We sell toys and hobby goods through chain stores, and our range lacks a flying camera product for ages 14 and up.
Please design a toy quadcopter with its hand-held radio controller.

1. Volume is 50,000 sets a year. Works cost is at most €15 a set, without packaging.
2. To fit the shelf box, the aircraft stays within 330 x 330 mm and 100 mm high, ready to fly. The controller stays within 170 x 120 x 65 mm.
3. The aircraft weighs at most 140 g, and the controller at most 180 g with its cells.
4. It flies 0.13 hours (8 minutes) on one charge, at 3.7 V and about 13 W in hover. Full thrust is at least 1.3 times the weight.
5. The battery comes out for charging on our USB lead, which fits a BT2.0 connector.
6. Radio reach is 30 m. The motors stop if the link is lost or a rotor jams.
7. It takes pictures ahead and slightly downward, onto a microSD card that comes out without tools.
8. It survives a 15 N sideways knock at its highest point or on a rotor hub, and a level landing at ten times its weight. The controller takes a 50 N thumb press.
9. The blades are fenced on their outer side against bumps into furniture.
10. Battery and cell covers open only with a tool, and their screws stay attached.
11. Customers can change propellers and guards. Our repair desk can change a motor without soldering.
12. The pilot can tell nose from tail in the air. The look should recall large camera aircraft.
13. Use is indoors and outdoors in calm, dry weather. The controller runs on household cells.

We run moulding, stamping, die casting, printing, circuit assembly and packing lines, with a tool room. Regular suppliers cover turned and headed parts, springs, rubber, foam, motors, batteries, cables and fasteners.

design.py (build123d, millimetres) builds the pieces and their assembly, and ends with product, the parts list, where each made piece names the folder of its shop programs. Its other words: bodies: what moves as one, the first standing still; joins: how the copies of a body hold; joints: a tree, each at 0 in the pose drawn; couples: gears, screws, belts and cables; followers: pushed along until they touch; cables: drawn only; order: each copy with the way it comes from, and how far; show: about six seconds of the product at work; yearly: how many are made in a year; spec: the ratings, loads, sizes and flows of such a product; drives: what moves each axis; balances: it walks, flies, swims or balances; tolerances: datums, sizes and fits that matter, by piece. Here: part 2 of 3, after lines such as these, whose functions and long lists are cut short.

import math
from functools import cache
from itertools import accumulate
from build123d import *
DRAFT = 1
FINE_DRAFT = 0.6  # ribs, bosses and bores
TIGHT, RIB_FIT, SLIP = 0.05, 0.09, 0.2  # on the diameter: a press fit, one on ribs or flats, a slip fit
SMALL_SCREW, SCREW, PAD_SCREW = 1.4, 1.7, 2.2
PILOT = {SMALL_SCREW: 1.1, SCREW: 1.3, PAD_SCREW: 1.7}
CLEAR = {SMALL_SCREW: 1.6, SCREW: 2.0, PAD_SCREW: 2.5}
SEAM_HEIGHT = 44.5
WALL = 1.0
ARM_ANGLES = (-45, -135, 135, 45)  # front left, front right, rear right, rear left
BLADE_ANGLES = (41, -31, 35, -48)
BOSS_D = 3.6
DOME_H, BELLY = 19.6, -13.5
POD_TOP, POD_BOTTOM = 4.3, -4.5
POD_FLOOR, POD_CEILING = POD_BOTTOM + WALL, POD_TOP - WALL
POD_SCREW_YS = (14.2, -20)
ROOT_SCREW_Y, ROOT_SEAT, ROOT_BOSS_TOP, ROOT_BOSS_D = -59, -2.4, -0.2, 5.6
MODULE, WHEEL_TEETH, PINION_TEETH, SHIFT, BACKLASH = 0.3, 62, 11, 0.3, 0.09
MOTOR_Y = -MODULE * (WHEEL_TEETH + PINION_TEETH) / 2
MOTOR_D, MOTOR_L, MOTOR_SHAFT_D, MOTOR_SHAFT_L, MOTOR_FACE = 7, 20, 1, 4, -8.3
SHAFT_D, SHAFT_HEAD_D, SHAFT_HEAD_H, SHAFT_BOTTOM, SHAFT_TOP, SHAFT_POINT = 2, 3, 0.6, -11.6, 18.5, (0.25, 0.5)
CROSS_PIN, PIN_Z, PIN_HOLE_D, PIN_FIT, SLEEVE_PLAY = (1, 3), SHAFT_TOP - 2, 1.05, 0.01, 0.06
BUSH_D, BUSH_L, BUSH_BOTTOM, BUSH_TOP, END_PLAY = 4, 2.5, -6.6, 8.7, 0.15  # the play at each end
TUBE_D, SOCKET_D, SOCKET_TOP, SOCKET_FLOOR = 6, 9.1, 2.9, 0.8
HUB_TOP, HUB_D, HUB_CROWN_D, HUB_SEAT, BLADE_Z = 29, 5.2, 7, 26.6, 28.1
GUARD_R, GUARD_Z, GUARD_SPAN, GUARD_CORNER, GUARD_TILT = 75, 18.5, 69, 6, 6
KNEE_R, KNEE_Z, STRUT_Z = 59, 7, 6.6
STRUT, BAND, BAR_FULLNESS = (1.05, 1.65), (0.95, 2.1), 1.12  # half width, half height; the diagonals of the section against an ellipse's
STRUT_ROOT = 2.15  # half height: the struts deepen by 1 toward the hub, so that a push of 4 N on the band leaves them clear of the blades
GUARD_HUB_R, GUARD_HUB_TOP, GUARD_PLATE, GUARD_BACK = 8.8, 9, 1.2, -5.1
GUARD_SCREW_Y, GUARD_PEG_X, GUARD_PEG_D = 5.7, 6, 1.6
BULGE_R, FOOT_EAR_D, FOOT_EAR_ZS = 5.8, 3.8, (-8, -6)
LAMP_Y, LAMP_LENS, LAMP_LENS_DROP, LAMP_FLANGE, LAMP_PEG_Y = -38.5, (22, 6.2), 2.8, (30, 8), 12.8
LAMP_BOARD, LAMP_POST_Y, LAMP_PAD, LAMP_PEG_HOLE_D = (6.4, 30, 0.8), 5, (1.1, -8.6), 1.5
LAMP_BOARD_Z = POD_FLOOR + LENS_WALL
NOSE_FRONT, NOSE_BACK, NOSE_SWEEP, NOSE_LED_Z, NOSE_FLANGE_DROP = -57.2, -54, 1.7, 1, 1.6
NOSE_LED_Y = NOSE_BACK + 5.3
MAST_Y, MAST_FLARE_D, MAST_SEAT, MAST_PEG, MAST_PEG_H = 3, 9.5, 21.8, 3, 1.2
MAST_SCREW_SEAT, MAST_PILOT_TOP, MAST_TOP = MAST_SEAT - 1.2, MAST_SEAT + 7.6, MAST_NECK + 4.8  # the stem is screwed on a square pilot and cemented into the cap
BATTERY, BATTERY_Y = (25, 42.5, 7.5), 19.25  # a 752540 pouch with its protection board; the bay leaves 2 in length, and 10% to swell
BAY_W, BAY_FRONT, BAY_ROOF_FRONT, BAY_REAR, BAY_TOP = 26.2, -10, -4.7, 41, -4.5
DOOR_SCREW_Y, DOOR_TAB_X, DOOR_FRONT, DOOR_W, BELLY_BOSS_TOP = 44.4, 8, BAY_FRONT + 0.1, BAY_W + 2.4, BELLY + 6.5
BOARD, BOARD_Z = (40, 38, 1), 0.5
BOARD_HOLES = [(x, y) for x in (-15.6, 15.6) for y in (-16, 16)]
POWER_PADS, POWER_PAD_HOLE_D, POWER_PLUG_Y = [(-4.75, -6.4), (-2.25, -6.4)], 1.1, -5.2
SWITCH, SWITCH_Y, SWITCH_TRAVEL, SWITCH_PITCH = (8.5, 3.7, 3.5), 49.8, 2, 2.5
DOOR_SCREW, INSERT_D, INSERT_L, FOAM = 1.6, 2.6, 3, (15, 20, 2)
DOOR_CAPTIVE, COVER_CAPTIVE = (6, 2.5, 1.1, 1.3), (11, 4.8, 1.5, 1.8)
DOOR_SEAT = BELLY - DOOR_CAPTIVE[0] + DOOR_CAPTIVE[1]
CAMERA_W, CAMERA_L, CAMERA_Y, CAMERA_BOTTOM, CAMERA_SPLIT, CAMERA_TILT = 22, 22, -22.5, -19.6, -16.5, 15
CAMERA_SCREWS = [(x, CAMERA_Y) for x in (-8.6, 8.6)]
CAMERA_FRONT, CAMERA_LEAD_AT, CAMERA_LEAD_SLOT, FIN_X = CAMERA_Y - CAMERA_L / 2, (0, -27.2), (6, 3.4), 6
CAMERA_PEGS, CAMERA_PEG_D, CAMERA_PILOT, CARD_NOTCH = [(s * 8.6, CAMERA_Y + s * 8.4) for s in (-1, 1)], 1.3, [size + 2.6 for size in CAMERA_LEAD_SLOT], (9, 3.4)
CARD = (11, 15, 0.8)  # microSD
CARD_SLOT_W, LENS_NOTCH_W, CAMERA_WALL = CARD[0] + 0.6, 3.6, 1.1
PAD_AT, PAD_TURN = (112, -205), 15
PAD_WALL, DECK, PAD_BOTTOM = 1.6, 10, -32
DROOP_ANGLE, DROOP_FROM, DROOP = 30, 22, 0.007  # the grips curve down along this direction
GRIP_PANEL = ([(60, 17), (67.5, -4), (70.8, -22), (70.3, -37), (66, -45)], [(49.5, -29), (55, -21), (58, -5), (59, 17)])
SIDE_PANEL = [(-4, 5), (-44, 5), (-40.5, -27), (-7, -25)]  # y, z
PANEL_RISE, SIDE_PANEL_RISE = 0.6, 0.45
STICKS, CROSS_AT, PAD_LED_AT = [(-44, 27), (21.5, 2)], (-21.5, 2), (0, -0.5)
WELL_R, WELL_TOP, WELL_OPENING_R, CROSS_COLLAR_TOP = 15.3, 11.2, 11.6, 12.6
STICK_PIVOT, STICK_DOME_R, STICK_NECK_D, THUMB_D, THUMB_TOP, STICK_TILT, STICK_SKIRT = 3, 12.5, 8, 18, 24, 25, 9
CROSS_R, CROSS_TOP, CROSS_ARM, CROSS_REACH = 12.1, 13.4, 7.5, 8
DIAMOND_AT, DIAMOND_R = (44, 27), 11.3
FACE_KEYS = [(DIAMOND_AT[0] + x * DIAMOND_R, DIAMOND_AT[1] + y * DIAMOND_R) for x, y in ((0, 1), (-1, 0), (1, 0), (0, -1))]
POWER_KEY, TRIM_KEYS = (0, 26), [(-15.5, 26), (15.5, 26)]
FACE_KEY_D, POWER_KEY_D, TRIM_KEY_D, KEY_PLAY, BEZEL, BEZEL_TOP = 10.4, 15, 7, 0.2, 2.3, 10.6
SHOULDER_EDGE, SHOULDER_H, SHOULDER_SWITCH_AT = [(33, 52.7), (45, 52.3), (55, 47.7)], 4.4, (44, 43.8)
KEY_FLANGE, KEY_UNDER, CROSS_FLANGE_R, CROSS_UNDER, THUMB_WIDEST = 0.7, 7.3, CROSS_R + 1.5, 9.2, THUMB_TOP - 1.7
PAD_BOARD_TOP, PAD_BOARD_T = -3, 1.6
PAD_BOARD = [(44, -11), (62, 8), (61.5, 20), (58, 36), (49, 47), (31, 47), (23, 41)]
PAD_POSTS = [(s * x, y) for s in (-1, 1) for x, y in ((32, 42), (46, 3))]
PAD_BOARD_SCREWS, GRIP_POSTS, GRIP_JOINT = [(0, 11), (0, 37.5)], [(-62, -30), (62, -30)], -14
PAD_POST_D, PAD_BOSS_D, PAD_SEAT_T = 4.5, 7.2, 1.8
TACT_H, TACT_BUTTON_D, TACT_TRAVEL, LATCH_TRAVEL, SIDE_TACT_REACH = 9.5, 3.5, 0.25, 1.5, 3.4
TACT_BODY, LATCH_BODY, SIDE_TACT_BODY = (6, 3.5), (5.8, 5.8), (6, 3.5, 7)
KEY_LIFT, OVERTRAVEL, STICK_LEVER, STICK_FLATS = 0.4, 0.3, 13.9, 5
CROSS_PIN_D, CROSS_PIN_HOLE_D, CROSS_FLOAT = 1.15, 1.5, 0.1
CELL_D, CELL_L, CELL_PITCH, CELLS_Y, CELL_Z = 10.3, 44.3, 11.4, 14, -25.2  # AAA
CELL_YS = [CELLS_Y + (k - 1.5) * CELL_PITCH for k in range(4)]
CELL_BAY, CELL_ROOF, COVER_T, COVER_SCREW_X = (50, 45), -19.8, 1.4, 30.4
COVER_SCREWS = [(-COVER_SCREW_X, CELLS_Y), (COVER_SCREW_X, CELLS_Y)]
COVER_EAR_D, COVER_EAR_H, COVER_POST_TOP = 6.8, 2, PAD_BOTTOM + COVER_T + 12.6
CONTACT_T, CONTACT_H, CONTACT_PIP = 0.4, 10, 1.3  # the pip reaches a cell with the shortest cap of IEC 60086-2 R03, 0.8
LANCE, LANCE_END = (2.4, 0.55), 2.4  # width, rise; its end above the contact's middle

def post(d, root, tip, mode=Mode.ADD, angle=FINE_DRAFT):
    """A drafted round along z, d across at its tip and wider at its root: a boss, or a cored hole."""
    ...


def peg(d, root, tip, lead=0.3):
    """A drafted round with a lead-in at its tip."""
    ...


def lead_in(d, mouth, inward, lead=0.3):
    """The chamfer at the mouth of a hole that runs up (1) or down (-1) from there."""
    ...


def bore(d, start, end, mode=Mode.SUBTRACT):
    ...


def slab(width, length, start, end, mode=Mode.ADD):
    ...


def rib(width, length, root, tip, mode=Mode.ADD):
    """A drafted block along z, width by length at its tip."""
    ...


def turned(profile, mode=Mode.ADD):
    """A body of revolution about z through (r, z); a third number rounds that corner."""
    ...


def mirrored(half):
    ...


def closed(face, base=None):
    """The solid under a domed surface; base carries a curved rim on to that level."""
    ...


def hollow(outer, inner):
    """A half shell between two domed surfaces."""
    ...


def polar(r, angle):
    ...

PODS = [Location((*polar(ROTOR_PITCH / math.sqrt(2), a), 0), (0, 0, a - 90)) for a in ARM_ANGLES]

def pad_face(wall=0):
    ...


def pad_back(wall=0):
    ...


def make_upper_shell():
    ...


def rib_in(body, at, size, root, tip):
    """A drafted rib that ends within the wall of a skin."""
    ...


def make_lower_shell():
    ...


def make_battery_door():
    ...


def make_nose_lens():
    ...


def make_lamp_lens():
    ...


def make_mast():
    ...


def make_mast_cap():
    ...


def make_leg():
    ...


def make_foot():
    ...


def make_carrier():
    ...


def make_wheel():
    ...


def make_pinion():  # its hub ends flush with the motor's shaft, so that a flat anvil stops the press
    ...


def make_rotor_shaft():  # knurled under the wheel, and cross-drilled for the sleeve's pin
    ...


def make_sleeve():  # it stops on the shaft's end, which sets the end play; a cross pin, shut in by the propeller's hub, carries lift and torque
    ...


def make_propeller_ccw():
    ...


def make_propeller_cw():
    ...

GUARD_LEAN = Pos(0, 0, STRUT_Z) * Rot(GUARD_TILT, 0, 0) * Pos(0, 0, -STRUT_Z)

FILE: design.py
def guard_level(r):
    """Height of the guard's middle line at that radius."""
    inner = STRUT_Z + (KNEE_Z - STRUT_Z) * (r - GUARD_HUB_R) / (KNEE_R - GUARD_HUB_R)
    return max(inner, KNEE_Z + (GUARD_Z - KNEE_Z) * (r - KNEE_R) / (GUARD_R - KNEE_R))


def guard_bar(plan, step, size):
    """A bar of oval section along a line in plan; size gives its half width and height at each radius."""
    count, ovals = round(plan.length / step), []
    lifted = lambda t: plan @ t + Vector(0, 0, guard_level((plan @ t).length))
    for t in (k / count for k in range(count + 1)):
        way = lifted(min(1, t + 0.3 / count)) - lifted(max(0, t - 0.3 / count))
        across, (wide, high) = way.cross(Vector(0, 0, 1)).normalized(), size((plan @ t).length)
        up = across.cross(way).normalized()
        ovals.append(Wire(Edge.make_spline([lifted(t) + up * v * high + across * u * wide for v, u in (polar(BAR_FULLNESS if a % 90 else 1, a) for a in range(0, 360, 45))], periodic=True, parameters=list(range(9)))))
    return Solid.make_loft(ovals)


def make_guard():
    root, corner = GUARD_HUB_R - 1.6, math.degrees(math.asin(GUARD_CORNER / (GUARD_R - GUARD_CORNER)))
    straight = math.sqrt((GUARD_R - GUARD_CORNER) ** 2 - GUARD_CORNER ** 2)
    rising = lambda r: max(0, (r - KNEE_R) / (GUARD_R - KNEE_R))
    depth = lambda r: STRUT[1] + (STRUT_ROOT - STRUT[1]) * max(0, (KNEE_R - r) / (KNEE_R - root))
    with BuildLine() as loop:
        strut = Line(polar(root, 90 - GUARD_SPAN), polar(straight, 90 - GUARD_SPAN))
        bend = TangentArc(strut @ 1, polar(GUARD_R, 90 - GUARD_SPAN + corner), tangent=strut % 1)
        RadiusArc(bend @ 1, (0, GUARD_R), -GUARD_R)
        mirror(about=Plane.YZ)
    with BuildPart() as guard:
        with Locations(GUARD_LEAN):
            add(guard_bar(loop.wire(), 4.5, lambda r: [s + (b - s) * rising(r) for s, b in zip((STRUT[0], depth(r)), BAND)]))
            add(guard_bar(Edge.make_line((0, root), (0, GUARD_R - 0.1)), 3.3, lambda r: (STRUT[0] + 3.5 * rising(r) ** 4, depth(r) - 0.7 * rising(r) ** 2)))
        turned([(0, POD_TOP), (GUARD_HUB_R, POD_TOP), (GUARD_HUB_R + 0.1, STRUT_Z), (GUARD_HUB_R, GUARD_HUB_TOP, 0.5), (0, GUARD_HUB_TOP)])
        post(2 * GUARD_HUB_R - 2.6, GUARD_HUB_TOP + 1, POD_TOP + GUARD_PLATE, Mode.SUBTRACT, DRAFT)
        with Locations((0, GUARD_BACK - 5)):
            rib(20, 10, GUARD_HUB_TOP + 1, POD_TOP - 1, Mode.SUBTRACT)
        with Locations((-GUARD_PEG_X, 0), (GUARD_PEG_X, 0)):
            peg(GUARD_PEG_D, POD_TOP, POD_CEILING - 0.4)
        bore(TUBE_D + 0.3, POD_TOP, GUARD_HUB_TOP)
        lead_in(TUBE_D + 0.3, POD_TOP, 1)
        with Locations((0, GUARD_SCREW_Y)):
            bore(CLEAR[SMALL_SCREW], POD_TOP, POD_TOP + GUARD_PLATE)
    return guard.part


# ---- Aircraft: camera and boards
LENS_PLACE = Location((0, CAMERA_FRONT + WALL / 2, CAMERA_SPLIT), (90 + CAMERA_TILT, 0, 0))
CARD_Z = CAMERA_BOTTOM + WALL + 0.35


def camera_half(outside):
    """A tray from the camera's split to that level, with its screw posts and the notch for the lens."""
    floor = outside + math.copysign(WALL, CAMERA_SPLIT - outside)
    with BuildPart() as tray:
        with BuildSketch(Plane((0, CAMERA_Y, CAMERA_SPLIT))):
            RectangleRounded(CAMERA_W, CAMERA_L, 1.5)
        extrude(amount=outside - CAMERA_SPLIT, taper=DRAFT)
        with BuildSketch(Plane((0, CAMERA_Y, CAMERA_SPLIT))):
            RectangleRounded(CAMERA_W - 2 * CAMERA_WALL, CAMERA_L - 2 * CAMERA_WALL, 0.5)
        extrude(amount=floor - CAMERA_SPLIT, mode=Mode.SUBTRACT)
        with Locations(*CAMERA_SCREWS):
            bore(BOSS_D + 0.2, floor, CAMERA_SPLIT, Mode.ADD)
            bore(CLEAR[SCREW], outside, CAMERA_SPLIT)
        with Locations(*CAMERA_PEGS):
            bore(CAMERA_PEG_D + 2 * WALL, floor, CAMERA_SPLIT, Mode.ADD)
        with Locations((0, CAMERA_FRONT)):
            slab(LENS_NOTCH_W, 2 * CAMERA_WALL + 0.2, CAMERA_SPLIT, floor, Mode.SUBTRACT)
    return tray.part


def make_camera_tub():
    with BuildPart() as tub:
        add(camera_half(CAMERA_BOTTOM))
        with BuildSketch(*(Plane.YZ.offset(s * FIN_X) for s in (-1, 1))):
            Polygon((CAMERA_FRONT + 0.5, CAMERA_BOTTOM), (CAMERA_FRONT + 0.5, CAMERA_SPLIT), (CAMERA_FRONT - 5.5, CAMERA_SPLIT), (CAMERA_FRONT - 4.5, CAMERA_BOTTOM), align=None)
        extrude(amount=0.6, both=True)
        with Locations((0, CAMERA_Y + CAMERA_L / 2)):  # card slot with a notch for a fingertip, and seats for the lid's pegs
            slab(CARD_SLOT_W, 2 * CAMERA_WALL + 0.2, CAMERA_BOTTOM + WALL, CAMERA_SPLIT, Mode.SUBTRACT)
            slab(CARD_NOTCH[0], 2 * CARD_NOTCH[1], CAMERA_BOTTOM, CAMERA_BOTTOM + WALL, Mode.SUBTRACT)
        with Locations(*CAMERA_PEGS):
            bore(CAMERA_PEG_D + SLIP / 2, CAMERA_BOTTOM + WALL, CAMERA_SPLIT)
    return tub.part


def make_camera_lid():
    with BuildPart() as lid:
        add(camera_half(BELLY))
        with Locations((-5.2, CAMERA_Y - 2), (5.2, CAMERA_Y - 2)):
            slab(CAMERA_WALL, 8, BELLY - WALL, CAMERA_BOTTOM + WALL + 2.3)
        with Locations(*CAMERA_PEGS):
            peg(CAMERA_PEG_D, CAMERA_SPLIT, CAMERA_SPLIT - 1.8, 0.2)
        with BuildSketch(Plane((*CAMERA_LEAD_AT, BELLY))):  # a collar round the lead's way pilots the camera in the belly
            Rectangle(*CAMERA_PILOT)
        extrude(amount=1.4 * WALL)
        chamfer(lid.edges().group_by(Axis.Z)[-1], 0.3)
        with Locations(CAMERA_LEAD_AT):
            slab(*CAMERA_LEAD_SLOT, BELLY - WALL, BELLY + 2 * WALL, Mode.SUBTRACT)
    return lid.part


def make_camera_module():
    low, rear = CAMERA_BOTTOM + WALL, CAMERA_Y + CAMERA_L / 2 - CAMERA_WALL - 0.1
    with BuildPart() as module:
        with Locations((0, rear - 7)):  # push-push microSD socket, whose shell leaves the card's end bare
            slab(13, 14, low, low + 1.5)
            with Locations((0, 0.5)):
                slab(CARD[0] + 0.1, 13, CARD_Z - 0.05, CARD_Z + CARD[2] + 0.05, Mode.SUBTRACT)
        with Locations((0, CAMERA_Y + CAMERA_L / 2)):
            slab(CARD_NOTCH[0], 2 * CARD_NOTCH[1], low, CARD_Z, Mode.SUBTRACT)
        with Locations((0, CAMERA_Y)):  # board and recorder chip
            slab(18.6, CAMERA_L - 2 * CAMERA_WALL - 0.2, low + 1.5, low + 2.3)
            slab(7, 7, low + 2.3, low + 3.2)
        with Locations(*CAMERA_SCREWS, *CAMERA_PEGS):
            bore(BOSS_D + 0.4, low, low + 3)
        with Locations((0, CAMERA_FRONT + CAMERA_WALL + 1.7)):  # image sensor
            slab(5, 3.2, low + 0.1, BELLY - WALL - 0.1)
        with Locations(LENS_PLACE):
            turned([(0, -1.5), (1.5, -1.5), (1.5, 1.6), (3.1, 1.6), (3.2, 5.6), (2.9, 6), (2.2, 6), (2, 5.8), (2, 5), (0, 5)])
    return module.part


def make_camera_glass():
    with BuildPart() as glass:
        turned([(0, 5), (2.01, 5), (2.01, 5.6), (1.2, 6.1, 2), (0, 6.1)])
    return glass.part


def make_card():
    with BuildPart() as card:
        with BuildSketch():
            RectangleRounded(*CARD[:2], 0.8)
        extrude(amount=CARD[2])
    return card.part


def socket_pins(pitch, count):
    return [((k - (count - 1) / 2) * pitch, 0) for k in range(count)]


# Through-hole sockets: pins, their holes, the room for the plug (width, length, depth), the body's offset from the pins, and the plug's grip
LEAD_SOCKET = (socket_pins(2, 2), 0.75, (4.7, 3.3, 6), -0.55, 2)  # JST PH, B2B-PH-K
SMALL_SOCKET = (socket_pins(1.25, 2), 0.5, (3.05, 2, 4.2), 0.45, 1.5)  # Molex PicoBlade 53047
CAMERA_SOCKET = (socket_pins(1.25, 3), 0.5, (4.3, 2, 4.2), 0.45, 1.5)

# Their places on the flight board as x, y, turn; pin 1 of each is the plus
CORNERS = [tuple(math.copysign(1, v) for v in polar(1, a)) for a in ARM_ANGLES]
SOCKET_X, END_SOCKET_Y, AERIAL_PAD = 16, 15.9, (6, 16.3)
MOTOR_SPOTS = [(sx * SOCKET_X, sy * 8.9, sx * 90) for sx, sy in CORNERS]
LAMP_SPOTS = [(sx * SOCKET_X, sy * 2.7, -sx * 90) for sx, sy in CORNERS]
NOSE_SPOT, SWITCH_SPOT, CAMERA_SPOT = (-6.4, -END_SOCKET_Y, 180), (-7, END_SOCKET_Y, 0), (0, -END_SOCKET_Y, 180)
SMALL_SPOTS = [*LAMP_SPOTS, NOSE_SPOT, SWITCH_SPOT]


def on_board(spot, z=0):
    return Location((*spot[:2], z), (0, 0, spot[2]))


def pins_at(spot, socket, y=0):
    """A socket's pins in the board's plan; with y, points beside them."""
    return [tuple((on_board(spot) * Pos(x, y)).position)[:2] for x, _ in socket[0]]


def make_flight_board():
    with BuildPart() as board:
        with BuildSketch():
            RectangleRounded(*BOARD[:2], 3)
            with Locations(*BOARD_HOLES):
                Circle(CLEAR[SCREW] / 2, mode=Mode.SUBTRACT)
            with Locations(*POWER_PADS):
                Circle(POWER_PAD_HOLE_D / 2, mode=Mode.SUBTRACT)
            for spots, socket in ((MOTOR_SPOTS, LEAD_SOCKET), (SMALL_SPOTS, SMALL_SOCKET), ([CAMERA_SPOT], CAMERA_SOCKET)):
                with Locations(*(at for spot in spots for at in pins_at(spot, socket))):
                    Circle(socket[1] / 2, mode=Mode.SUBTRACT)
        extrude(amount=BOARD[2])
    return board.part


def make_lamp_board():
    with BuildPart() as board:
        with BuildSketch():
            RectangleRounded(*LAMP_BOARD[:2], 1.5)
            with Locations((0, -LAMP_PEG_Y), (0, LAMP_PEG_Y)):
                Circle(LAMP_PEG_HOLE_D / 2, mode=Mode.SUBTRACT)
        extrude(amount=LAMP_BOARD[2])
    return board.part


# ---- Controller: shells
KEY_HOLES = [*((at, FACE_KEY_D) for at in FACE_KEYS), (POWER_KEY, POWER_KEY_D), *((at, TRIM_KEY_D) for at in TRIM_KEYS)]
DECK_UNDER, TACT_TOP = DECK - PAD_WALL, PAD_BOARD_TOP + TACT_H
PAD_BOARD_Z = PAD_BOARD_TOP - PAD_BOARD_T
SHOULDER_Z, SHOULDER_UNDER, SHOULDER_EAR_H = PAD_BOARD_TOP + 4, 0.3, 2.4
SHOULDER_EARS = [(31, 45.2), (34.6, 45.2), (34.6, 50), (33.2, 50), (33.2, 46.6), (31, 46.6)], [(51.8, 47.5), (51.8, 40.3), (55.8, 40.3), (55.8, 41.7), (53.2, 41.7), (53.2, 47.5)]

SHOULDER_NOTCH_Y, SHOULDER_STOP_X, SHOULDER_STROKE = 43.4, 5, 0.7  # the stroke lets a key rock and still close its switch
SHOULDER_BACK = SHOULDER_SWITCH_AT[1] + SIDE_TACT_BODY[1] / 2 + 1


@cache
def pad_top_skin(wall):
    return closed(pad_face(wall), PAD_BOTTOM - 10)


@cache
def pad_bottom_skin(wall):
    return closed(pad_back(wall), DECK + 10)


def bezel(keys, blend=3):
    """The raised surround of a ring of keys (place, diameter), anticlockwise: an arc round each, a hollow arc between them."""
    touches = []
    for (a, d), (b, e) in zip(keys, keys[1:] + keys[:1]):
        a, b, p, q = Vector(a), Vector(b), d / 2 + BEZEL + blend, e / 2 + BEZEL + blend
        span = (b - a).length
        centre = a + (b - a).normalized().rotate(Axis.Z, -math.degrees(math.acos((p * p + span * span - q * q) / (2 * p * span)))) * p
        touches += [(centre + (c - centre).normalized() * blend, (centre - c).rotate(Axis.Z, 90)) for c in (a, b)]
    outline = Face(Wire([Edge.make_tangent_arc(start, heading, end) for (start, heading), (end, _) in zip(touches, touches[1:] + touches[:1])]))
    return Pos(0, 0, 1) * outline


def shoulder_notch(side):
    (a, _), _, (b, _) = SHOULDER_EDGE
    return Solid.make_box(b - a + 0.4, 12, SHOULDER_H + 3.2, Plane((min(side * a, side * b) - 0.2, SHOULDER_NOTCH_Y, -3)))


def make_pad_top():
    half_wall = pad_top_skin(PAD_WALL / 2)
    with BuildPart() as panels:
        with BuildSketch(Plane.XY.offset(PAD_BOTTOM)):
            with BuildLine():
                outer, inner = (Spline(*points) for points in GRIP_PANEL)
                Line(outer @ 1, inner @ 0)
                Line(inner @ 1, outer @ 0)
            make_face()
        extrude(amount=DECK - PAD_BOTTOM + 5, dir=(0, 0, 1))
        add(Pos(0, 0, PANEL_RISE) * pad_top_skin(0), mode=Mode.INTERSECT)
        add(half_wall, mode=Mode.SUBTRACT)
        mirror(about=Plane.YZ)
    with BuildPart() as collars:
        for keys in ((0, 1, 3, 2), (5, 4, 6, 4)):
            extrude(bezel([KEY_HOLES[k] for k in keys]), BEZEL_TOP - 1, dir=(0, 0, 1), taper=FINE_DRAFT)
        with Locations(*STICKS):
            turned([(0, 1), (WELL_R + 0.3, 1), (WELL_R, WELL_TOP, 0.7), (0, WELL_TOP)])
        with Locations(CROSS_AT):
            turned([(0, 1), (WELL_R + 0.9, 1), (WELL_R + 0.4, CROSS_COLLAR_TOP, 0.9), (0, CROSS_COLLAR_TOP)])
        add(half_wall, mode=Mode.SUBTRACT)
    with BuildPart() as posts:
        with Locations(*PAD_POSTS, *PAD_BOARD_SCREWS):
            post(PAD_POST_D, DECK, PAD_BOARD_TOP)
        with Locations(*GRIP_POSTS):
            peg(PAD_POST_D, DECK, GRIP_JOINT, 0.4)
        add(half_wall, mode=Mode.INTERSECT)
    with BuildPart() as shell:
        add(hollow(pad_face(), pad_face(PAD_WALL)))
        add([shoulder_notch(-1), shoulder_notch(1)], mode=Mode.SUBTRACT)
        add([panels.part, collars.part, posts.part])
        with Locations(*STICKS):
            turned([(0, 0), (WELL_R - 1.4, 0), (WELL_R - 1.6, DECK_UNDER + 0.2), (WELL_OPENING_R, DECK_UNDER + 0.2), (WELL_OPENING_R, DECK_UNDER + 1.3), (WELL_R - 1.2, WELL_TOP + 0.1), (0, WELL_TOP + 0.1)], Mode.SUBTRACT)
        with Locations(CROSS_AT):
            post(2 * CROSS_R + 4.2, 0, CROSS_COLLAR_TOP - PAD_WALL, Mode.SUBTRACT)
            bore(2 * CROSS_R + 1.2, 0, CROSS_COLLAR_TOP + 1)
            with Locations((0, CROSS_R + 1.65)):  # key against turning
                slab(1.6, 1.9, DECK_UNDER + 0.3, CROSS_COLLAR_TOP - 1)
        for d in (FACE_KEY_D, POWER_KEY_D, TRIM_KEY_D):
            with Locations(*(at for at, size in KEY_HOLES if size == d)):
                post(d + 1.8, 0, KEY_UNDER + 1 + KEY_LIFT, Mode.SUBTRACT)
                bore(d + 2 * KEY_PLAY, 0, BEZEL_TOP + 1)
        with Locations(DIAMOND_AT):  # dimple between the four keys
            turned([(0, BEZEL_TOP - 0.6), (2.4, BEZEL_TOP - 0.6), (4, BEZEL_TOP + 0.1), (0, BEZEL_TOP + 0.1)], Mode.SUBTRACT)
        with Locations(PAD_LED_AT):
            bore(3.3, 0, DECK + 1)
        with Locations(*PAD_POSTS, *PAD_BOARD_SCREWS):
            post(PILOT[PAD_SCREW] - 0.1, PAD_BOARD_TOP, DECK_UNDER - 0.8, Mode.SUBTRACT)
        with Locations(*GRIP_POSTS):
            post(PILOT[PAD_SCREW] - 0.1, GRIP_JOINT, GRIP_JOINT + 12, Mode.SUBTRACT)
        for side in (-1, 1):  # a stop on each side of a shoulder key's switch ends the stroke in a fall
            for x in (SHOULDER_SWITCH_AT[0] - SHOULDER_STOP_X, SHOULDER_SWITCH_AT[0] + SHOULDER_STOP_X):
                add(rib_in(half_wall, (side * x, SHOULDER_BACK - SHOULDER_STROKE - 1.3), (1.4, 2.6), DECK, SHOULDER_UNDER))
    return shell.part


def cover_plan(more):
    with BuildSketch() as plan:
        with Locations((0, CELLS_Y)):
            RectangleRounded(CELL_BAY[0] + 2.6 + 2 * more, CELL_BAY[1] + 2.6 + 2 * more, 1.5 + more)
            SlotCenterToCenter(2 * COVER_SCREW_X, 9 + 2 * more)
    return plan.sketch


CONTACT_SPOTS = [(1, CELLS_Y - CELL_PITCH), (1, CELLS_Y + CELL_PITCH), (-1, CELLS_Y), (-1, CELL_YS[0]), (-1, CELL_YS[3])]  # end of the bay, y


def lance_windows():
    """A window in the bay's end wall behind each contact, into which its lance springs."""
    with BuildPart() as windows:
        with Locations(*((side * (CELL_BAY[0] / 2 + 0.9), y) for side, y in CONTACT_SPOTS)):
            rib(2.6, LANCE[0] + 0.8, CELL_ROOF + PAD_WALL + 1, CELL_Z + LANCE_END - 0.1)
    return windows.part.solids()


def make_pad_bottom():
    half_wall, ledge = pad_bottom_skin(PAD_WALL / 2), PAD_BOTTOM + COVER_T
    with BuildPart() as panels:
        with BuildSketch(Plane.YZ.offset(66)) as side:
            Polygon(*SIDE_PANEL, align=None)
            fillet(side.vertices(), 2.5)
        extrude(amount=15, dir=(1, 0, 0))
        add(Pos(*polar(SIDE_PANEL_RISE, DROOP_ANGLE), -0.2) * hollow(pad_back(), pad_back(0.75 * PAD_WALL)), mode=Mode.INTERSECT)
        mirror(about=Plane.YZ)
    # Screw bosses and cell bay
    with BuildPart() as inside:
        with Locations(*PAD_POSTS):
            post(PAD_BOSS_D, PAD_BOTTOM, PAD_BOARD_Z)
        with Locations(*GRIP_POSTS):
            post(PAD_BOSS_D, PAD_BOTTOM, GRIP_JOINT + 1)
        with Locations((0, CELLS_Y)):
            rib(CELL_BAY[0] + 2 * PAD_WALL, CELL_BAY[1] + 2 * PAD_WALL, PAD_BOTTOM, CELL_ROOF + PAD_WALL)
        with Locations(*COVER_SCREWS):
            post(PAD_POST_D, PAD_BOTTOM, COVER_POST_TOP)
            post(COVER_EAR_D + 3, PAD_BOTTOM, ledge + COVER_EAR_H + 1.4)
        extrude(Pos(0, 0, PAD_BOTTOM) * cover_plan(1.4), COVER_T + 1.4, dir=(0, 0, 1))
        add(half_wall, mode=Mode.INTERSECT)
    with BuildPart() as shell:
        add(hollow(pad_back(), pad_back(PAD_WALL)))
        add([panels.part, inside.part])
        extrude(Pos(0, 0, PAD_BOTTOM - 1) * cover_plan(0.2), COVER_T + 1, dir=(0, 0, 1), mode=Mode.SUBTRACT)
        with Locations((0, CELLS_Y)):
            rib(*CELL_BAY, PAD_BOTTOM, CELL_ROOF, Mode.SUBTRACT)
            with GridLocations(0, CELL_PITCH, 1, 3):
                rib(30, 0.95, CELL_ROOF + 0.5, CELL_Z + 1)
            for x, y in CONTACT_RIBS:
                with Locations((x * (CELL_BAY[0] / 2 - 0.6), y)):
                    rib(2.6, 1, CELL_ROOF + 0.5, ledge + 0.5)
                trim = 1.4 * (abs(y) > CELL_PITCH)  # the outer ones end in the bay's wall
                with Locations((x * (CELL_BAY[0] / 2 - 1.6), y - math.copysign(trim / 2, y))):
                    rib(0.95, 3.8 - trim, CELL_ROOF + 0.5, ledge + 0.6)
        with Locations(*COVER_SCREWS):
            bore(COVER_EAR_D + 0.4, ledge, ledge + COVER_EAR_H)
            post(PILOT[PAD_SCREW] - 0.1, ledge, COVER_POST_TOP + 0.5, Mode.SUBTRACT)
            post(CLEAR[PAD_SCREW] - 0.1, ledge, ledge + COVER_EAR_H + COVER_CAPTIVE[1], Mode.SUBTRACT)
        add(lance_windows(), mode=Mode.SUBTRACT)
        with Locations(*((1.4 - CELL_BAY[0] / 2, y) for y in CELL_YS[::3])):
            slab(2.4, 3, CELL_ROOF - 0.2, CELL_ROOF + 3, Mode.SUBTRACT)
        with Locations(*PAD_POSTS):
            post(4.7, PAD_BOTTOM - 1, PAD_BOARD_Z - PAD_SEAT_T, Mode.SUBTRACT)
            bore(CLEAR[PAD_SCREW], PAD_BOTTOM, PAD_BOARD_Z)
        with Locations(*GRIP_POSTS):
            post(4.7, PAD_BOTTOM - 1, GRIP_JOINT - PAD_SEAT_T, Mode.SUBTRACT)
            bore(CLEAR[PAD_SCREW], PAD_BOTTOM, GRIP_JOINT)
            bore(PAD_POST_D + 0.25, GRIP_JOINT, GRIP_JOINT + 2)
            lead_in(PAD_POST_D + 0.25, GRIP_JOINT + 1, -1)
    return shell.part


CONTACT_RIBS = [(1, -2 * CELL_PITCH), (1, 0), (1, 2 * CELL_PITCH), (-1, -2 * CELL_PITCH), (-1, -CELL_PITCH), (-1, CELL_PITCH), (-1, 2 * CELL_PITCH)]


def make_cell_cover():
    with BuildPart() as cover:
        extrude(Pos(0, 0, PAD_BOTTOM) * cover_plan(0), COVER_T, dir=(0, 0, 1))
        with Locations(*COVER_SCREWS):
            bore(COVER_EAR_D, PAD_BOTTOM, PAD_BOTTOM + COVER_T + COVER_EAR_H, Mode.ADD)
            bore(4.6, PAD_BOTTOM, PAD_BOTTOM + COVER_EAR_H)
            bore(COVER_CAPTIVE[3], PAD_BOTTOM, PAD_BOTTOM + COVER_T + COVER_EAR_H)
    return cover.part


# ---- Controller: sticks and keys
def key(d, top, crown, body=TACT_BODY, travel=TACT_TRAVEL):
    """A domed key that lies loose on its switch's button: a flange keeps it in, and its sleeve stops on the switch's body."""
    r, flange, end = d / 2, KEY_UNDER + 1, PAD_BOARD_TOP + body[1] + travel + OVERTRAVEL
    with BuildPart() as cap:
        with BuildSketch(Plane.XZ):
            with BuildLine():
                Spline((0, top), (r - 0.7, top - crown), (r - 0.06, top - crown - 0.8), tangents=((1, 0), (0.03, -1)))
                Polyline((r - 0.06, top - crown - 0.8), (r, flange), (r + KEY_FLANGE, flange), (r + KEY_FLANGE, KEY_UNDER), (0, KEY_UNDER), (0, top))
            make_face()
        revolve()
        if d > TRIM_KEY_D:
            turned([(0, KEY_UNDER), (r - 1.2, KEY_UNDER), (r - 1.3, top - crown - 1.4), (0, top - 1.5)], Mode.SUBTRACT)
        post(TACT_BUTTON_D + 2.1, top - 1.2, end)
        post(TACT_BUTTON_D + SLIP, end, TACT_TOP, Mode.SUBTRACT)
        lead_in(TACT_BUTTON_D + SLIP, end, 1)
        post(2.2, TACT_TOP, top - 1.8, Mode.SUBTRACT)
    return cap.part


def make_face_key():
    return key(FACE_KEY_D, 12.6, 0.5)


def make_power_key():
    return key(POWER_KEY_D, 14, 1.2, LATCH_BODY, LATCH_TRAVEL)


def make_trim_key():
    return key(TRIM_KEY_D, 12.2, 0.3)


CROSS_SWITCHES = [(CROSS_AT[0] + x * CROSS_REACH, CROSS_AT[1] + y * CROSS_REACH) for x, y in ((1, 0), (0, 1), (-1, 0), (0, -1))]


def make_direction_pad():
    flange, low = CROSS_COLLAR_TOP - PAD_WALL - 0.55, CROSS_UNDER
    with BuildPart() as pad:
        turned([(0, low), (CROSS_FLANGE_R, low), (CROSS_FLANGE_R, flange), (CROSS_R, flange), (CROSS_R - 0.05, CROSS_TOP, 0.5), (0, CROSS_TOP)])
        with BuildSketch(Plane.XY.offset(CROSS_TOP - 0.6)):
            Rectangle(CROSS_ARM, 2 * CROSS_R)
            Rectangle(2 * CROSS_R, CROSS_ARM)
            Circle(CROSS_R - 0.3, mode=Mode.INTERSECT)
        extrude(amount=1.5)
        with Locations((0, 0, CROSS_TOP + 0.3 + 90)):
            Sphere(90, rotation=(90, 0, 0), mode=Mode.SUBTRACT)
        # It lies on its four pushers; the pivot lands before half their travel, so that opposite switches never close together. Hollow, pivot, pushers and keyway
        post(2 * CROSS_R - 2.8, low, CROSS_TOP - 1.5, Mode.SUBTRACT)
        post(2.4, CROSS_TOP - 1, PAD_BOARD_TOP + CROSS_FLOAT)
        post(CROSS_PIN_D, PAD_BOARD_TOP + CROSS_FLOAT, PAD_BOARD_TOP - 1.5, angle=2)
        with PolarLocations(CROSS_REACH, 4):
            rib(1, 3, CROSS_TOP - 1, TACT_TOP)
        with Locations((0, CROSS_R + 1.6)):
            slab(2.8, 3, low, flange, Mode.SUBTRACT)
    return pad.part

def make_stick_cap():
    neck, under, skirt, r = STICK_NECK_D / 2, THUMB_TOP - 3.1, STICK_SKIRT, THUMB_D / 2
    on_dome = lambda radius, angle: (polar(radius, angle)[0], STICK_PIVOT + polar(radius, angle)[1])
    inner = STICK_DOME_R - 1.2
    with BuildPart() as cap:
        with BuildSketch(Plane.XZ):
            with BuildLine():
                Spline((0, THUMB_TOP - 0.9), (r - 2, THUMB_TOP), (r, THUMB_WIDEST), tangents=((1, 0), (0.03, -1)))
                Spline((r, THUMB_WIDEST), (r - 2, under), (neck, under - 2), on_dome(STICK_DOME_R, 66), tangents=((-0.03, -1), (1, -0.6)))
                ThreePointArc(*(on_dome(STICK_DOME_R, a) for a in (66, 35, skirt)))
                Line(on_dome(STICK_DOME_R, skirt), (on_dome(inner, skirt)[0], on_dome(STICK_DOME_R, skirt)[1]))
                ThreePointArc((on_dome(inner, skirt)[0], on_dome(STICK_DOME_R, skirt)[1]), on_dome(inner, 40), on_dome(inner, 75))
                Polyline(on_dome(inner, 75), (0, on_dome(inner, 75)[1]), (0, THUMB_TOP - 0.9))
            make_face()
        revolve()
        with Locations((0, 0, THUMB_TOP - 0.3)), PolarLocations(r - 3.4, 4):
            Sphere(0.6)
        mouth = STICK_PIVOT + STICK_LEVER - STICK_FLATS + 0.1  # socket for the lever's flats; the well's rim keeps the dome from lifting off them
        post(6.4, STICK_PIVOT + inner, mouth)
        with BuildSketch(Plane.XY.offset(mouth)):
            Circle((4 - TIGHT) / 2)
            Rectangle(3 - TIGHT, 4, mode=Mode.INTERSECT)
        extrude(amount=STICK_FLATS - 0.1, mode=Mode.SUBTRACT)
        lead_in(3.6, mouth, 1)
        post(2.8, STICK_PIVOT + inner + 2, THUMB_TOP - 2.2, Mode.SUBTRACT)
    return cap.part


def make_shoulder_key_right():
    (a, p), middle, (b, q) = SHOULDER_EDGE
    x, y = SHOULDER_SWITCH_AT
    stop, pusher = SHOULDER_BACK, y + SIDE_TACT_REACH
    with BuildPart() as cap:
        with BuildSketch(Plane.XY.offset(SHOULDER_UNDER)) as plan:
            with BuildLine():
                ThreePointArc((a, p), middle, (b, q))
                Polyline((b, q), (b, q - 2.6), (middle[0] + 3, middle[1] - 3.9), (a, p - 4), (a, p))
            make_face()
            fillet(plan.vertices().sort_by_distance((a, p))[0], 1.5)
        extrude(amount=SHOULDER_H - 0.4, dir=(0, 0, 1))
        fillet(cap.edges().group_by(Axis.Z)[-1].sort_by(SortBy.LENGTH)[-1], 1)
        # Two ears that keep it in, and a pusher between two faces that meet the shell's stops
        with BuildSketch(Plane.XY.offset(SHOULDER_UNDER)):
            for ear in SHOULDER_EARS:
                Polygon(*ear, align=None)
            with Locations((x, stop)):
                Rectangle(2 * SHOULDER_STOP_X + 1.4, 2.8, align=(Align.CENTER, Align.MIN))
                Rectangle(TACT_BUTTON_D + 0.7, pusher - stop, align=(Align.CENTER, Align.MIN), mode=Mode.SUBTRACT)
        extrude(amount=SHOULDER_EAR_H, dir=(0, 0, 1))
    return cap.part


def make_shoulder_key_left():
    with BuildPart() as cap:
        add(make_shoulder_key_right())
        mirror(about=Plane.YZ, mode=Mode.REPLACE)
    return cap.part


STICK_LEGS, STICK_LEG_HOLE_D = [(x, y) for x in (-6.2, 6.2) for y in (-5, 5)], 1.4
POT_OFFSET, POT_HOLE_D = 7.7, 0.9
POT_PINS = [(POT_OFFSET, v) for v, _ in socket_pins(2.5, 3)], [(v, -POT_OFFSET) for v, _ in socket_pins(2.5, 3)]
LED_LEGS, LED_HOLE_D, SWITCH_LEG_PITCH = socket_pins(2.54, 2), 0.9, (7.4, 4.5)
SIDE_TACT_PINS, SIDE_TACT_LEGS, SIDE_TACT_HOLES = [(s * 2.25, -1.1) for s in (-1, 1)], [(s * 3.5, 1.4) for s in (-1, 1)], (1, 1.3)  # two contacts, and the two legs of its bracket
SHOULDER_SPOTS = [(s * SHOULDER_SWITCH_AT[0], SHOULDER_SWITCH_AT[1]) for s in (-1, 1)]
CELL_SPOT, PAD_AERIAL_PAD = (-39, 0, 90), (26.5, 40.5)


def make_pad_board():
    with BuildPart() as board:
        with BuildSketch() as plan:
            Polygon(*mirrored(PAD_BOARD), align=None)
            fillet(plan.vertices(), 2)
            with Locations(*PAD_POSTS, *PAD_BOARD_SCREWS):
                Circle(CLEAR[PAD_SCREW] / 2, mode=Mode.SUBTRACT)
            with Locations(*STICKS), Locations(*STICK_LEGS):
                Circle(STICK_LEG_HOLE_D / 2, mode=Mode.SUBTRACT)
            with Locations(*STICKS), Locations(*POT_PINS[0], *POT_PINS[1]):
                Circle(POT_HOLE_D / 2, mode=Mode.SUBTRACT)
            with Locations(PAD_LED_AT), Locations(*LED_LEGS):
                Circle(LED_HOLE_D / 2, mode=Mode.SUBTRACT)
            with Locations(CROSS_AT):
                Circle(CROSS_PIN_HOLE_D / 2, mode=Mode.SUBTRACT)
            for legs, d in zip((SIDE_TACT_PINS, SIDE_TACT_LEGS), SIDE_TACT_HOLES):
                with Locations(*SHOULDER_SPOTS), Locations(*legs):
                    Circle(d / 2, mode=Mode.SUBTRACT)
            with Locations(*pins_at(CELL_SPOT, LEAD_SOCKET)):
                Circle(LEAD_SOCKET[1] / 2, mode=Mode.SUBTRACT)
        extrude(amount=PAD_BOARD_T)
    return board.part


# ---- Bought parts; their sizes
def make_screw(d, length):
    r, head, high = d / 2, 0.95 * d, 0.83 * d
    with BuildPart() as screw:
        turned([(0, -length), (0.09 * d, -length), (r, 0.8 * d - length), (r, 0), (head, 0), (head, 0.48 * d), (0.65 * d, high), (0, high)])
        with PolarLocations(0, 2, angular_range=180):
            slab(1.05 * d, 0.22 * d, 0.35 * d, high, Mode.SUBTRACT)
    return screw.part


def captive_screw(d, sizes, head, high, point):
    """A pan-head screw with a neck between head and thread."""
    length, thread, neck, _ = sizes
    with BuildPart() as screw:
        turned([(0, -length), (d / 2 - point, -length), (d / 2, point - length), (d / 2, thread - length), (neck / 2, thread - length), (neck / 2, 0), (head / 2, 0), (head / 2, 0.5 * high), (0.32 * head, high), (0, high)])
        with PolarLocations(0, 2, angular_range=180):
            slab(1.05 * d, 0.22 * d, 0.4 * high, high, Mode.SUBTRACT)
    return screw.part


def make_door_screw():
    return captive_screw(DOOR_SCREW, DOOR_CAPTIVE, 3.2, 1.3, 0.2)


def make_cover_screw():
    return captive_screw(PAD_SCREW, COVER_CAPTIVE, 4.2, 1.8, 0.5)


def make_cross_pin():  # ISO 2338
    with BuildPart() as pin:
        bore(CROSS_PIN[0], 0, CROSS_PIN[1], Mode.ADD)
        chamfer(pin.edges().filter_by(GeomType.CIRCLE), 0.1)
    return pin.part


def make_insert():
    with BuildPart() as insert:
        bore(INSERT_D, -INSERT_L, 0, Mode.ADD)
        bore(DOOR_SCREW, -INSERT_L, 0)
    return insert.part


def make_foam_pad():
    with BuildPart() as pad:
        slab(*FOAM[:2], -FOAM[2], 0)
    return pad.part


def make_motor_can():
    with BuildPart() as can:
        turned([(0, -0.5), (1.25, -0.5), (1.25, 0), (MOTOR_D / 2, 0, 0.4), (MOTOR_D / 2, MOTOR_L), (MOTOR_D / 2 - 0.5, MOTOR_L), (MOTOR_D / 2 - 0.5, MOTOR_L - 0.4), (0, MOTOR_L - 0.4)])
        bore(MOTOR_SHAFT_D + 0.06, -0.5, MOTOR_L - 2)
    return can.part


def make_motor_shaft():
    with BuildPart() as shaft:
        bore(MOTOR_SHAFT_D, -MOTOR_SHAFT_L, MOTOR_L - 3, Mode.ADD)
        chamfer(shaft.edges().group_by(Axis.Z)[0], 0.1)
    return shaft.part


def make_bush():
    with BuildPart() as bush:
        bore(BUSH_D, 0, BUSH_L, Mode.ADD)
        chamfer(bush.edges().filter_by(GeomType.CIRCLE), 0.15)
        bore(SHAFT_D + 0.04, 0, BUSH_L)
    return bush.part


def make_battery():
    with BuildPart() as battery:
        slab(*BATTERY[:2], 0, BATTERY[2])
        fillet(battery.edges().filter_by(Axis.Y), 1.8)
    return battery.part


POWER_SOCKET = ([], 0, (4.7, 2.2, 8), 0, 6)  # BT2.0, in line


def keyed_socket(kind):
    """A socket that stands on z = 0, with a keyway in one wall."""
    pins, hole, (width, length, depth), offset_y, _ = kind
    with BuildPart() as socket:
        with Locations((0, offset_y)):
            slab(width + 1.2, length + 1.2, 0, depth)
            slab(width, length, 1, depth, Mode.SUBTRACT)
            with Locations((0, length / 2)):
                slab(1.2, 1.4, 1, depth, Mode.SUBTRACT)
        for at in pins:
            with Locations(at):
                bore(hole - 0.2, -2.4, 0, Mode.ADD)
    return socket.part


def keyed_plug(kind):
    _, _, (width, length, depth), offset_y, grip = kind
    with BuildPart() as plug:
        with Locations((0, offset_y)):
            slab(width + 0.03, length + 0.03, 1, depth)
            chamfer(plug.edges().group_by(Axis.Z)[0], 0.3)
            slab(width + 1.2, length + 0.6, depth, depth + grip)
            with Locations((0, length / 2)):
                slab(1, 1, 1.5, depth)
    return plug.part


def make_power_socket():
    return keyed_socket(POWER_SOCKET)


def make_power_plug():
    return keyed_plug(POWER_SOCKET)


def make_camera_socket():
    return keyed_socket(CAMERA_SOCKET)


def make_camera_plug():
    return keyed_plug(CAMERA_SOCKET)


def make_lead_socket():
    return keyed_socket(LEAD_SOCKET)


def make_lead_plug():
    return keyed_plug(LEAD_SOCKET)


def make_small_socket():
    return keyed_socket(SMALL_SOCKET)


def make_small_plug():
    return keyed_plug(SMALL_SOCKET)


def make_switch_body():
    length, width, high = SWITCH
    with BuildPart() as body:
        slab(length, width, 0, high)
        slab(SWITCH_TRAVEL + 2.2, 1.7, high - 1, high, Mode.SUBTRACT)
        with Locations(*socket_pins(SWITCH_PITCH, 3)):
            slab(0.6, 0.4, -3.2, 0)
    return body.part


def make_switch_lever():
    with BuildPart() as lever:
        with Locations((-SWITCH_TRAVEL / 2, 0)):
            slab(2, 1.5, SWITCH[2] - 0.95, SWITCH[2] + 4)
    return lever.part


def make_led(legs):
    with BuildPart() as led:
        turned([(0, 0), (1.9, 0), (1.9, 1), (1.5, 1), (1.5, 5.16, 1.4), (0, 5.16)])
        with Locations(*LED_LEGS):
            slab(0.5, 0.5, -legs, 0)
    return led.part


def push_switch(width, high, travel):
    with BuildPart() as body:
        slab(width, width, 0, high)
        bore(TACT_BUTTON_D + 0.2, high - 1 - travel, high)
        with GridLocations(*SWITCH_LEG_PITCH, 2, 2):
            slab(1.8, 0.7, 0, 0.3)
    return body.part


def push_button(start, end):
    with BuildPart() as button:
        bore(TACT_BUTTON_D, start, end, Mode.ADD)
        chamfer(button.edges().group_by(Axis.Z)[-1], 0.15)
    return button.part


def make_tact_body():
    return push_switch(*TACT_BODY, TACT_TRAVEL)


def make_tact_button():
    return push_button(2.5, TACT_H)


def make_latch_body():
    return push_switch(*LATCH_BODY, LATCH_TRAVEL)


def make_latch_button():
    return push_button(4.8, TACT_H)


def make_side_tact_body():
    with BuildPart() as body:
        slab(*SIDE_TACT_BODY[:2], 0, SIDE_TACT_BODY[2])
        with Locations(*SIDE_TACT_PINS):
            slab(0.7, 0.3, -3, 0)
        with Locations(*SIDE_TACT_LEGS):
            slab(0.4, 0.7, -3, 0)
        with GridLocations(SIDE_TACT_BODY[0] + 0.7, 0, 2, 1):
            slab(0.7, SIDE_TACT_BODY[1], 0, SIDE_TACT_BODY[2] - 1)
        with Locations(Location((0, 0, SHOULDER_Z - PAD_BOARD_TOP), (-90, 0, 0))):
            bore(TACT_BUTTON_D + 0.2, 0.75 - TACT_TRAVEL, 2)
    return body.part


def make_side_tact_button():
    return push_button(0.75, SIDE_TACT_REACH)


def pin_along(axis, d, length, mode):
    return Cylinder(d / 2, length, rotation=(0, 90, 0) if axis == Axis.X else (90, 0, 0), mode=mode)


def make_stick_body():
    pivot = STICK_PIVOT - PAD_BOARD_TOP
    with BuildPart() as body:
        slab(13, 13, 0, pivot + 3.5)
        with Locations((POT_OFFSET, 0)):  # the two potentiometers
            slab(2.6, 9, 0, pivot + 3.2)
        with Locations((0, -POT_OFFSET)):
            slab(9, 2.6, 0, pivot + 3.2)
        with Locations(*STICK_LEGS):
            slab(0.6, 1, -3, 0)
        with Locations(*POT_PINS[0], *POT_PINS[1]):
            slab(0.5, 0.5, -3, 0)
        slab(10.6, 10.6, 1.5, pivot + 3.5, Mode.SUBTRACT)
        with Locations((0, 0, pivot)):
            pin_along(Axis.X, 2.06, 13, Mode.SUBTRACT)
    return body.part


def make_stick_yoke():
    with BuildPart() as yoke:
        slab(10.4, 6.4, -2, 2)
        pin_along(Axis.X, 2, 12.8, Mode.ADD)
        slab(8.2, 4.2, -2, 2, Mode.SUBTRACT)
        pin_along(Axis.Y, 1.26, 6.4, Mode.SUBTRACT)
    return yoke.part


def make_stick_lever():
    with BuildPart() as lever:
        bore(4, -2, STICK_LEVER, Mode.ADD)
        pin_along(Axis.Y, 1.2, 6.2, Mode.ADD)
        with GridLocations(4, 0, 2, 1):
            slab(1, 4, STICK_LEVER - STICK_FLATS, STICK_LEVER, Mode.SUBTRACT)
    return lever.part


def make_cell():
    r = CELL_D / 2
    with BuildPart() as cell:
        turned([(0, 0), (r - 0.4, 0), (r, 0.5), (r, CELL_L - 1.7), (r - 0.4, CELL_L - 1.2), (1.85, CELL_L - 1.2), (1.85, CELL_L), (0, CELL_L)])
    return cell.part


CELL_PLUS_X = CELL_BAY[0] / 2 - CONTACT_T - CONTACT_PIP


def contact(springs, pips):
    """A contact plate with folded edges and a lance at its back; z points at the cells, x into the bay. Its conical springs are drawn as fitted, 0.2 into the cell."""
    width, reach = len(springs + pips) * CELL_PITCH - 1.3, CELL_BAY[0] / 2 + CELL_PLUS_X - CELL_L + 0.2
    with BuildPart() as plate:
        slab(CONTACT_H, width, 0, CONTACT_T)
        with GridLocations(0, width - 0.8, 1, 2):
            slab(CONTACT_H, 0.8, 0, 1)
        with BuildSketch(Plane.XZ):
            Polygon((LANCE_END, 0), (LANCE_END, -LANCE[1]), (CONTACT_H / 2 - 0.3, 0), align=None)
        extrude(amount=LANCE[0] / 2, both=True)
        for y in springs:
            with Locations((0, y)):
                turned([(2.9, CONTACT_T), (3.4, CONTACT_T), (1.3, reach), (0.8, reach)])
        for y in pips:
            with Locations((0, y)):
                post(3, CONTACT_T, CONTACT_T + CONTACT_PIP, angle=35)
    return plate.part


def make_bridge_contact():
    return contact([-CELL_PITCH / 2], [CELL_PITCH / 2])


def make_left_bridge_contact():
    return contact([CELL_PITCH / 2], [-CELL_PITCH / 2])


def make_plus_contact():
    return contact([], [0])


def make_minus_contact():
    return contact([0], [])


# ---- Places
CRAFT = Location((0, 0, SEAM_HEIGHT))
CONTROLLER = Location((*PAD_AT, -PAD_BOTTOM), (0, 0, PAD_TURN))
ROTORS = [CRAFT * pod for pod in PODS]
BLADES = [rotor * Rot(0, 0, blade - azimuth + 90) for rotor, blade, azimuth in zip(ROTORS, BLADE_ANGLES, ARM_ANGLES)]
UPWARD = Rot(180, 0, 0)  # a screw driven from below
TACT_SPOTS = [*FACE_KEYS, *TRIM_KEYS, *CROSS_SWITCHES]
TACT_TURNS = [0, 90, 90, 0, 90, 90, 90, 0, 90, 0]
BOARD_TOP = BOARD_Z + BOARD[2]
LEAD_SOCKETS = [*(CRAFT * on_board(spot, BOARD_TOP) for spot in MOTOR_SPOTS), CONTROLLER * on_board(CELL_SPOT, PAD_BOARD_Z) * Rot(0, 180, 0)]
SMALL_SOCKETS = [CRAFT * on_board(spot, BOARD_TOP) for spot in SMALL_SPOTS]
# The battery's plug and its socket lie across the front of the bay, behind the door, and come out with the cell
POWER_PAIR_L, POWER_PAIR_Z = POWER_SOCKET[2][2] + POWER_SOCKET[4], BELLY + POWER_SOCKET[2][0] / 2 + 0.6
POWER_PAIR = CRAFT * Location((-POWER_PAIR_L / 2, POWER_PLUG_Y, POWER_PAIR_Z), (0, 90, 0))
CONTACT_PLACES = [CONTROLLER * Location((side * CELL_BAY[0] / 2, y, CELL_Z), (0, -side * 90, 90 - side * 90)) for side, y in CONTACT_SPOTS]


def pad_place(at, z=0, turn=0):
    return CONTROLLER * Location((*at, z), (0, 0, turn))


if __name__ == "__main__":
    screws = {size: make_screw(*size) for size in ((SMALL_SCREW, 6), (SCREW, 5), (SCREW, 8), (SCREW, 10), (PAD_SCREW, 8))}
    carrier, bush, can, motor_shaft, pinion, wheel = make_carrier(), make_bush(), make_motor_can(), make_motor_shaft(), make_pinion(), make_wheel()
    shaft, sleeve, ccw, cw, guard, foot = make_rotor_shaft(), make_sleeve(), make_propeller_ccw(), make_propeller_cw(), make_guard(), make_foot()
    lamp_lens, lamp_board, leg = make_lamp_lens(), make_lamp_board(), make_leg()
    face_key, trim_key, stick_cap = make_face_key(), make_trim_key(), make_stick_cap()
    stick_body, stick_yoke, stick_lever = make_stick_body(), make_stick_yoke(), make_stick_lever()
    tact_body, tact_button, side_body, side_button = make_tact_body(), make_tact_button(), make_side_tact_body(), make_side_tact_button()
    cell, bridge, lead_socket, lead_plug = make_cell(), make_bridge_contact(), make_lead_socket(), make_lead_plug()
    small_socket, small_plug, cross_pin, cover_screw = make_small_socket(), make_small_plug(), make_cross_pin(), make_cover_screw()
    lamp_place = Location((0, LAMP_Y, LAMP_BOARD_Z + LAMP_BOARD[2]), (0, 180, 0))
    switch_place = CRAFT * Location((0, SWITCH_Y, 0), (-90, 0, 0))
    assembly = Compound(children=[
        CRAFT * make_lower_shell(),  # Lower shell-1
        CRAFT * make_upper_shell(),  # Upper shell-1
        CRAFT * make_nose_lens(),  # Nose lens-1
        CRAFT * Location((0, NOSE_LED_Y, NOSE_LED_Z), (90, 0, 0)) * make_led(4),  # Nose LED-1
        CRAFT * Pos(0, MAST_Y) * make_mast(),  # Mast-1
        CRAFT * Pos(0, MAST_Y) * make_mast_cap(),  # Mast cap-1
        *[CRAFT * Rot(0, 0, a) * leg for a in (0, 180)],  # Leg
        *[rotor * carrier for rotor in ROTORS],  # Carrier
        *[rotor * Pos(0, 0, BUSH_BOTTOM) * bush for rotor in ROTORS],  # Bush
        *[rotor * Pos(0, 0, BUSH_TOP - BUSH_L) * bush for rotor in ROTORS],  # Bush
        *[rotor * Pos(0, MOTOR_Y, MOTOR_FACE) * can for rotor in ROTORS[0::2]],  # Motor can
        *[rotor * Pos(0, MOTOR_Y, MOTOR_FACE) * motor_shaft for rotor in ROTORS[0::2]],  # Motor shaft
        *[rotor * Pos(0, MOTOR_Y, MOTOR_FACE) * can for rotor in ROTORS[1::2]],  # Reverse motor can
        *[rotor * Pos(0, MOTOR_Y, MOTOR_FACE) * motor_shaft for rotor in ROTORS[1::2]],  # Reverse motor shaft
        *[rotor * Location((0, MOTOR_Y, 0), (0, 0, 90)) * pinion for rotor in ROTORS],  # Pinion
        *[rotor * Rot(0, 0, 180 / WHEEL_TEETH - 90) * wheel for rotor in ROTORS],  # Gear wheel
        *[blade * shaft for blade in BLADES],  # Rotor shaft
        *[blade * sleeve for blade in BLADES],  # Shaft sleeve
        *[blade * Location((-CROSS_PIN[1] / 2, 0, PIN_Z), (0, 90, 0)) * cross_pin for blade in BLADES],  # Cross pin
        *[blade * cw for blade in BLADES[0::2]],  # Propeller A
        *[blade * ccw for blade in BLADES[1::2]],  # Propeller B
        *[rotor * guard for rotor in ROTORS],  # Guard
        *[rotor * foot for rotor in ROTORS],  # Foot
        *[rotor * Pos(0, LAMP_Y) * lamp_lens for rotor in ROTORS],  # Lamp lens
        *[rotor * lamp_place * lamp_board for rotor in ROTORS[:2]],  # Blue lamp board
        *[rotor * lamp_place * lamp_board for rotor in ROTORS[2:]],  # Green lamp board
        CRAFT * Pos(0, 0, BOARD_Z) * make_flight_board(),  # Flight board-1
        POWER_PAIR * make_power_socket(),  # Battery socket-1
        POWER_PAIR * make_power_plug(),  # Battery plug-1
        CRAFT * on_board(CAMERA_SPOT, BOARD_TOP) * make_camera_socket(),  # Camera socket-1
        CRAFT * on_board(CAMERA_SPOT, BOARD_TOP) * make_camera_plug(),  # Camera plug-1
        *[place * small_socket for place in SMALL_SOCKETS],  # Small socket
        *[place * small_plug for place in SMALL_SOCKETS],  # Small plug
        *[place * lead_socket for place in LEAD_SOCKETS],  # Lead socket
        *[place * lead_plug for place in LEAD_SOCKETS],  # Lead plug
        switch_place * make_switch_body(),  # Slide switch body-1
        switch_place * make_switch_lever(),  # Slide switch lever-1
        CRAFT * Pos(0, BATTERY_Y, BELLY) * make_battery(),  # Battery-1
        CRAFT * Pos(0, BATTERY_Y, BAY_TOP) * make_foam_pad(),  # Battery pad-1
        CRAFT * make_battery_door(),  # Battery door-1
        CRAFT * make_camera_tub(),  # Camera tub-1
        CRAFT * make_camera_lid(),  # Camera lid-1
        CRAFT * make_camera_module(),  # Camera module-1
        CRAFT * LENS_PLACE * make_camera_glass(),  # Camera lens-1
        CRAFT * Pos(0, CAMERA_Y + CAMERA_L / 2 - CAMERA_WALL - 13.1 + CARD[1] / 2, CARD_Z) * make_card(),  # Memory card-1
        *[blade * Pos(0, 0, HUB_SEAT) * screws[SMALL_SCREW, 6] for blade in BLADES],  # Small screw
        *[rotor * Pos(0, GUARD_SCREW_Y, POD_TOP + GUARD_PLATE) * screws[SMALL_SCREW, 6] for rotor in ROTORS],  # Small screw
        *[rotor * Pos(0, ROOT_SCREW_Y, ROOT_SEAT) * UPWARD * screws[SCREW, 5] for rotor in ROTORS],  # Short screw
        *[CRAFT * Pos(*at, BOARD_TOP) * screws[SCREW, 5] for at in BOARD_HOLES],  # Short screw
        CRAFT * Pos(0, DOOR_SCREW_Y, BELLY) * UPWARD * make_insert(),  # Door insert-1
        CRAFT * Pos(0, DOOR_SCREW_Y, DOOR_SEAT) * UPWARD * make_door_screw(),  # Door screw-1
        *[rotor * Pos(0, POD_SCREW_YS[1], FOOT_EAR_ZS[1]) * UPWARD * screws[SCREW, 8] for rotor in ROTORS],  # Pod screw
        CRAFT * Pos(0, MAST_Y, MAST_SCREW_SEAT) * UPWARD * screws[SCREW, 8],  # Pod screw-5
        *[rotor * Pos(0, POD_SCREW_YS[0], FOOT_EAR_ZS[0]) * UPWARD * screws[SCREW, 10] for rotor in ROTORS],  # Long screw
        *[CRAFT * Pos(*at, CAMERA_BOTTOM) * UPWARD * screws[SCREW, 10] for at in CAMERA_SCREWS],  # Long screw
        CONTROLLER * make_pad_top(),  # Controller top-1
        CONTROLLER * make_pad_bottom(),  # Controller bottom-1
        CONTROLLER * make_cell_cover(),  # Cell cover-1
        pad_place((0, 0), PAD_BOARD_Z) * make_pad_board(),  # Controller board-1
        pad_place(PAD_LED_AT, DECK - 4.2) * make_led(DECK - 3.2 - PAD_BOARD_Z),  # Red LED-1
        pad_place(STICKS[0], PAD_BOARD_TOP) * stick_body,  # Throttle unit-1
        pad_place(STICKS[0], STICK_PIVOT) * stick_yoke,  # Throttle yoke-1
        pad_place(STICKS[0], STICK_PIVOT) * stick_lever,  # Throttle lever-1
        pad_place(STICKS[1], PAD_BOARD_TOP) * stick_body,  # Stick unit-1
        pad_place(STICKS[1], STICK_PIVOT) * stick_yoke,  # Stick yoke-1
        pad_place(STICKS[1], STICK_PIVOT) * stick_lever,  # Stick lever-1
        *[pad_place(at) * stick_cap for at in STICKS],  # Stick cap
        *[pad_place(at, PAD_BOARD_TOP, turn) * tact_body for at, turn in zip(TACT_SPOTS, TACT_TURNS)],  # Tact switch
        *[pad_place(at, PAD_BOARD_TOP) * tact_button for at in TACT_SPOTS],  # Tact button
        pad_place(POWER_KEY, PAD_BOARD_TOP, 90) * make_latch_body(),  # Power switch-1
        pad_place(POWER_KEY, PAD_BOARD_TOP) * make_latch_button(),  # Power switch button-1
        *[pad_place(at, PAD_BOARD_TOP) * side_body for at in SHOULDER_SPOTS],  # Side switch
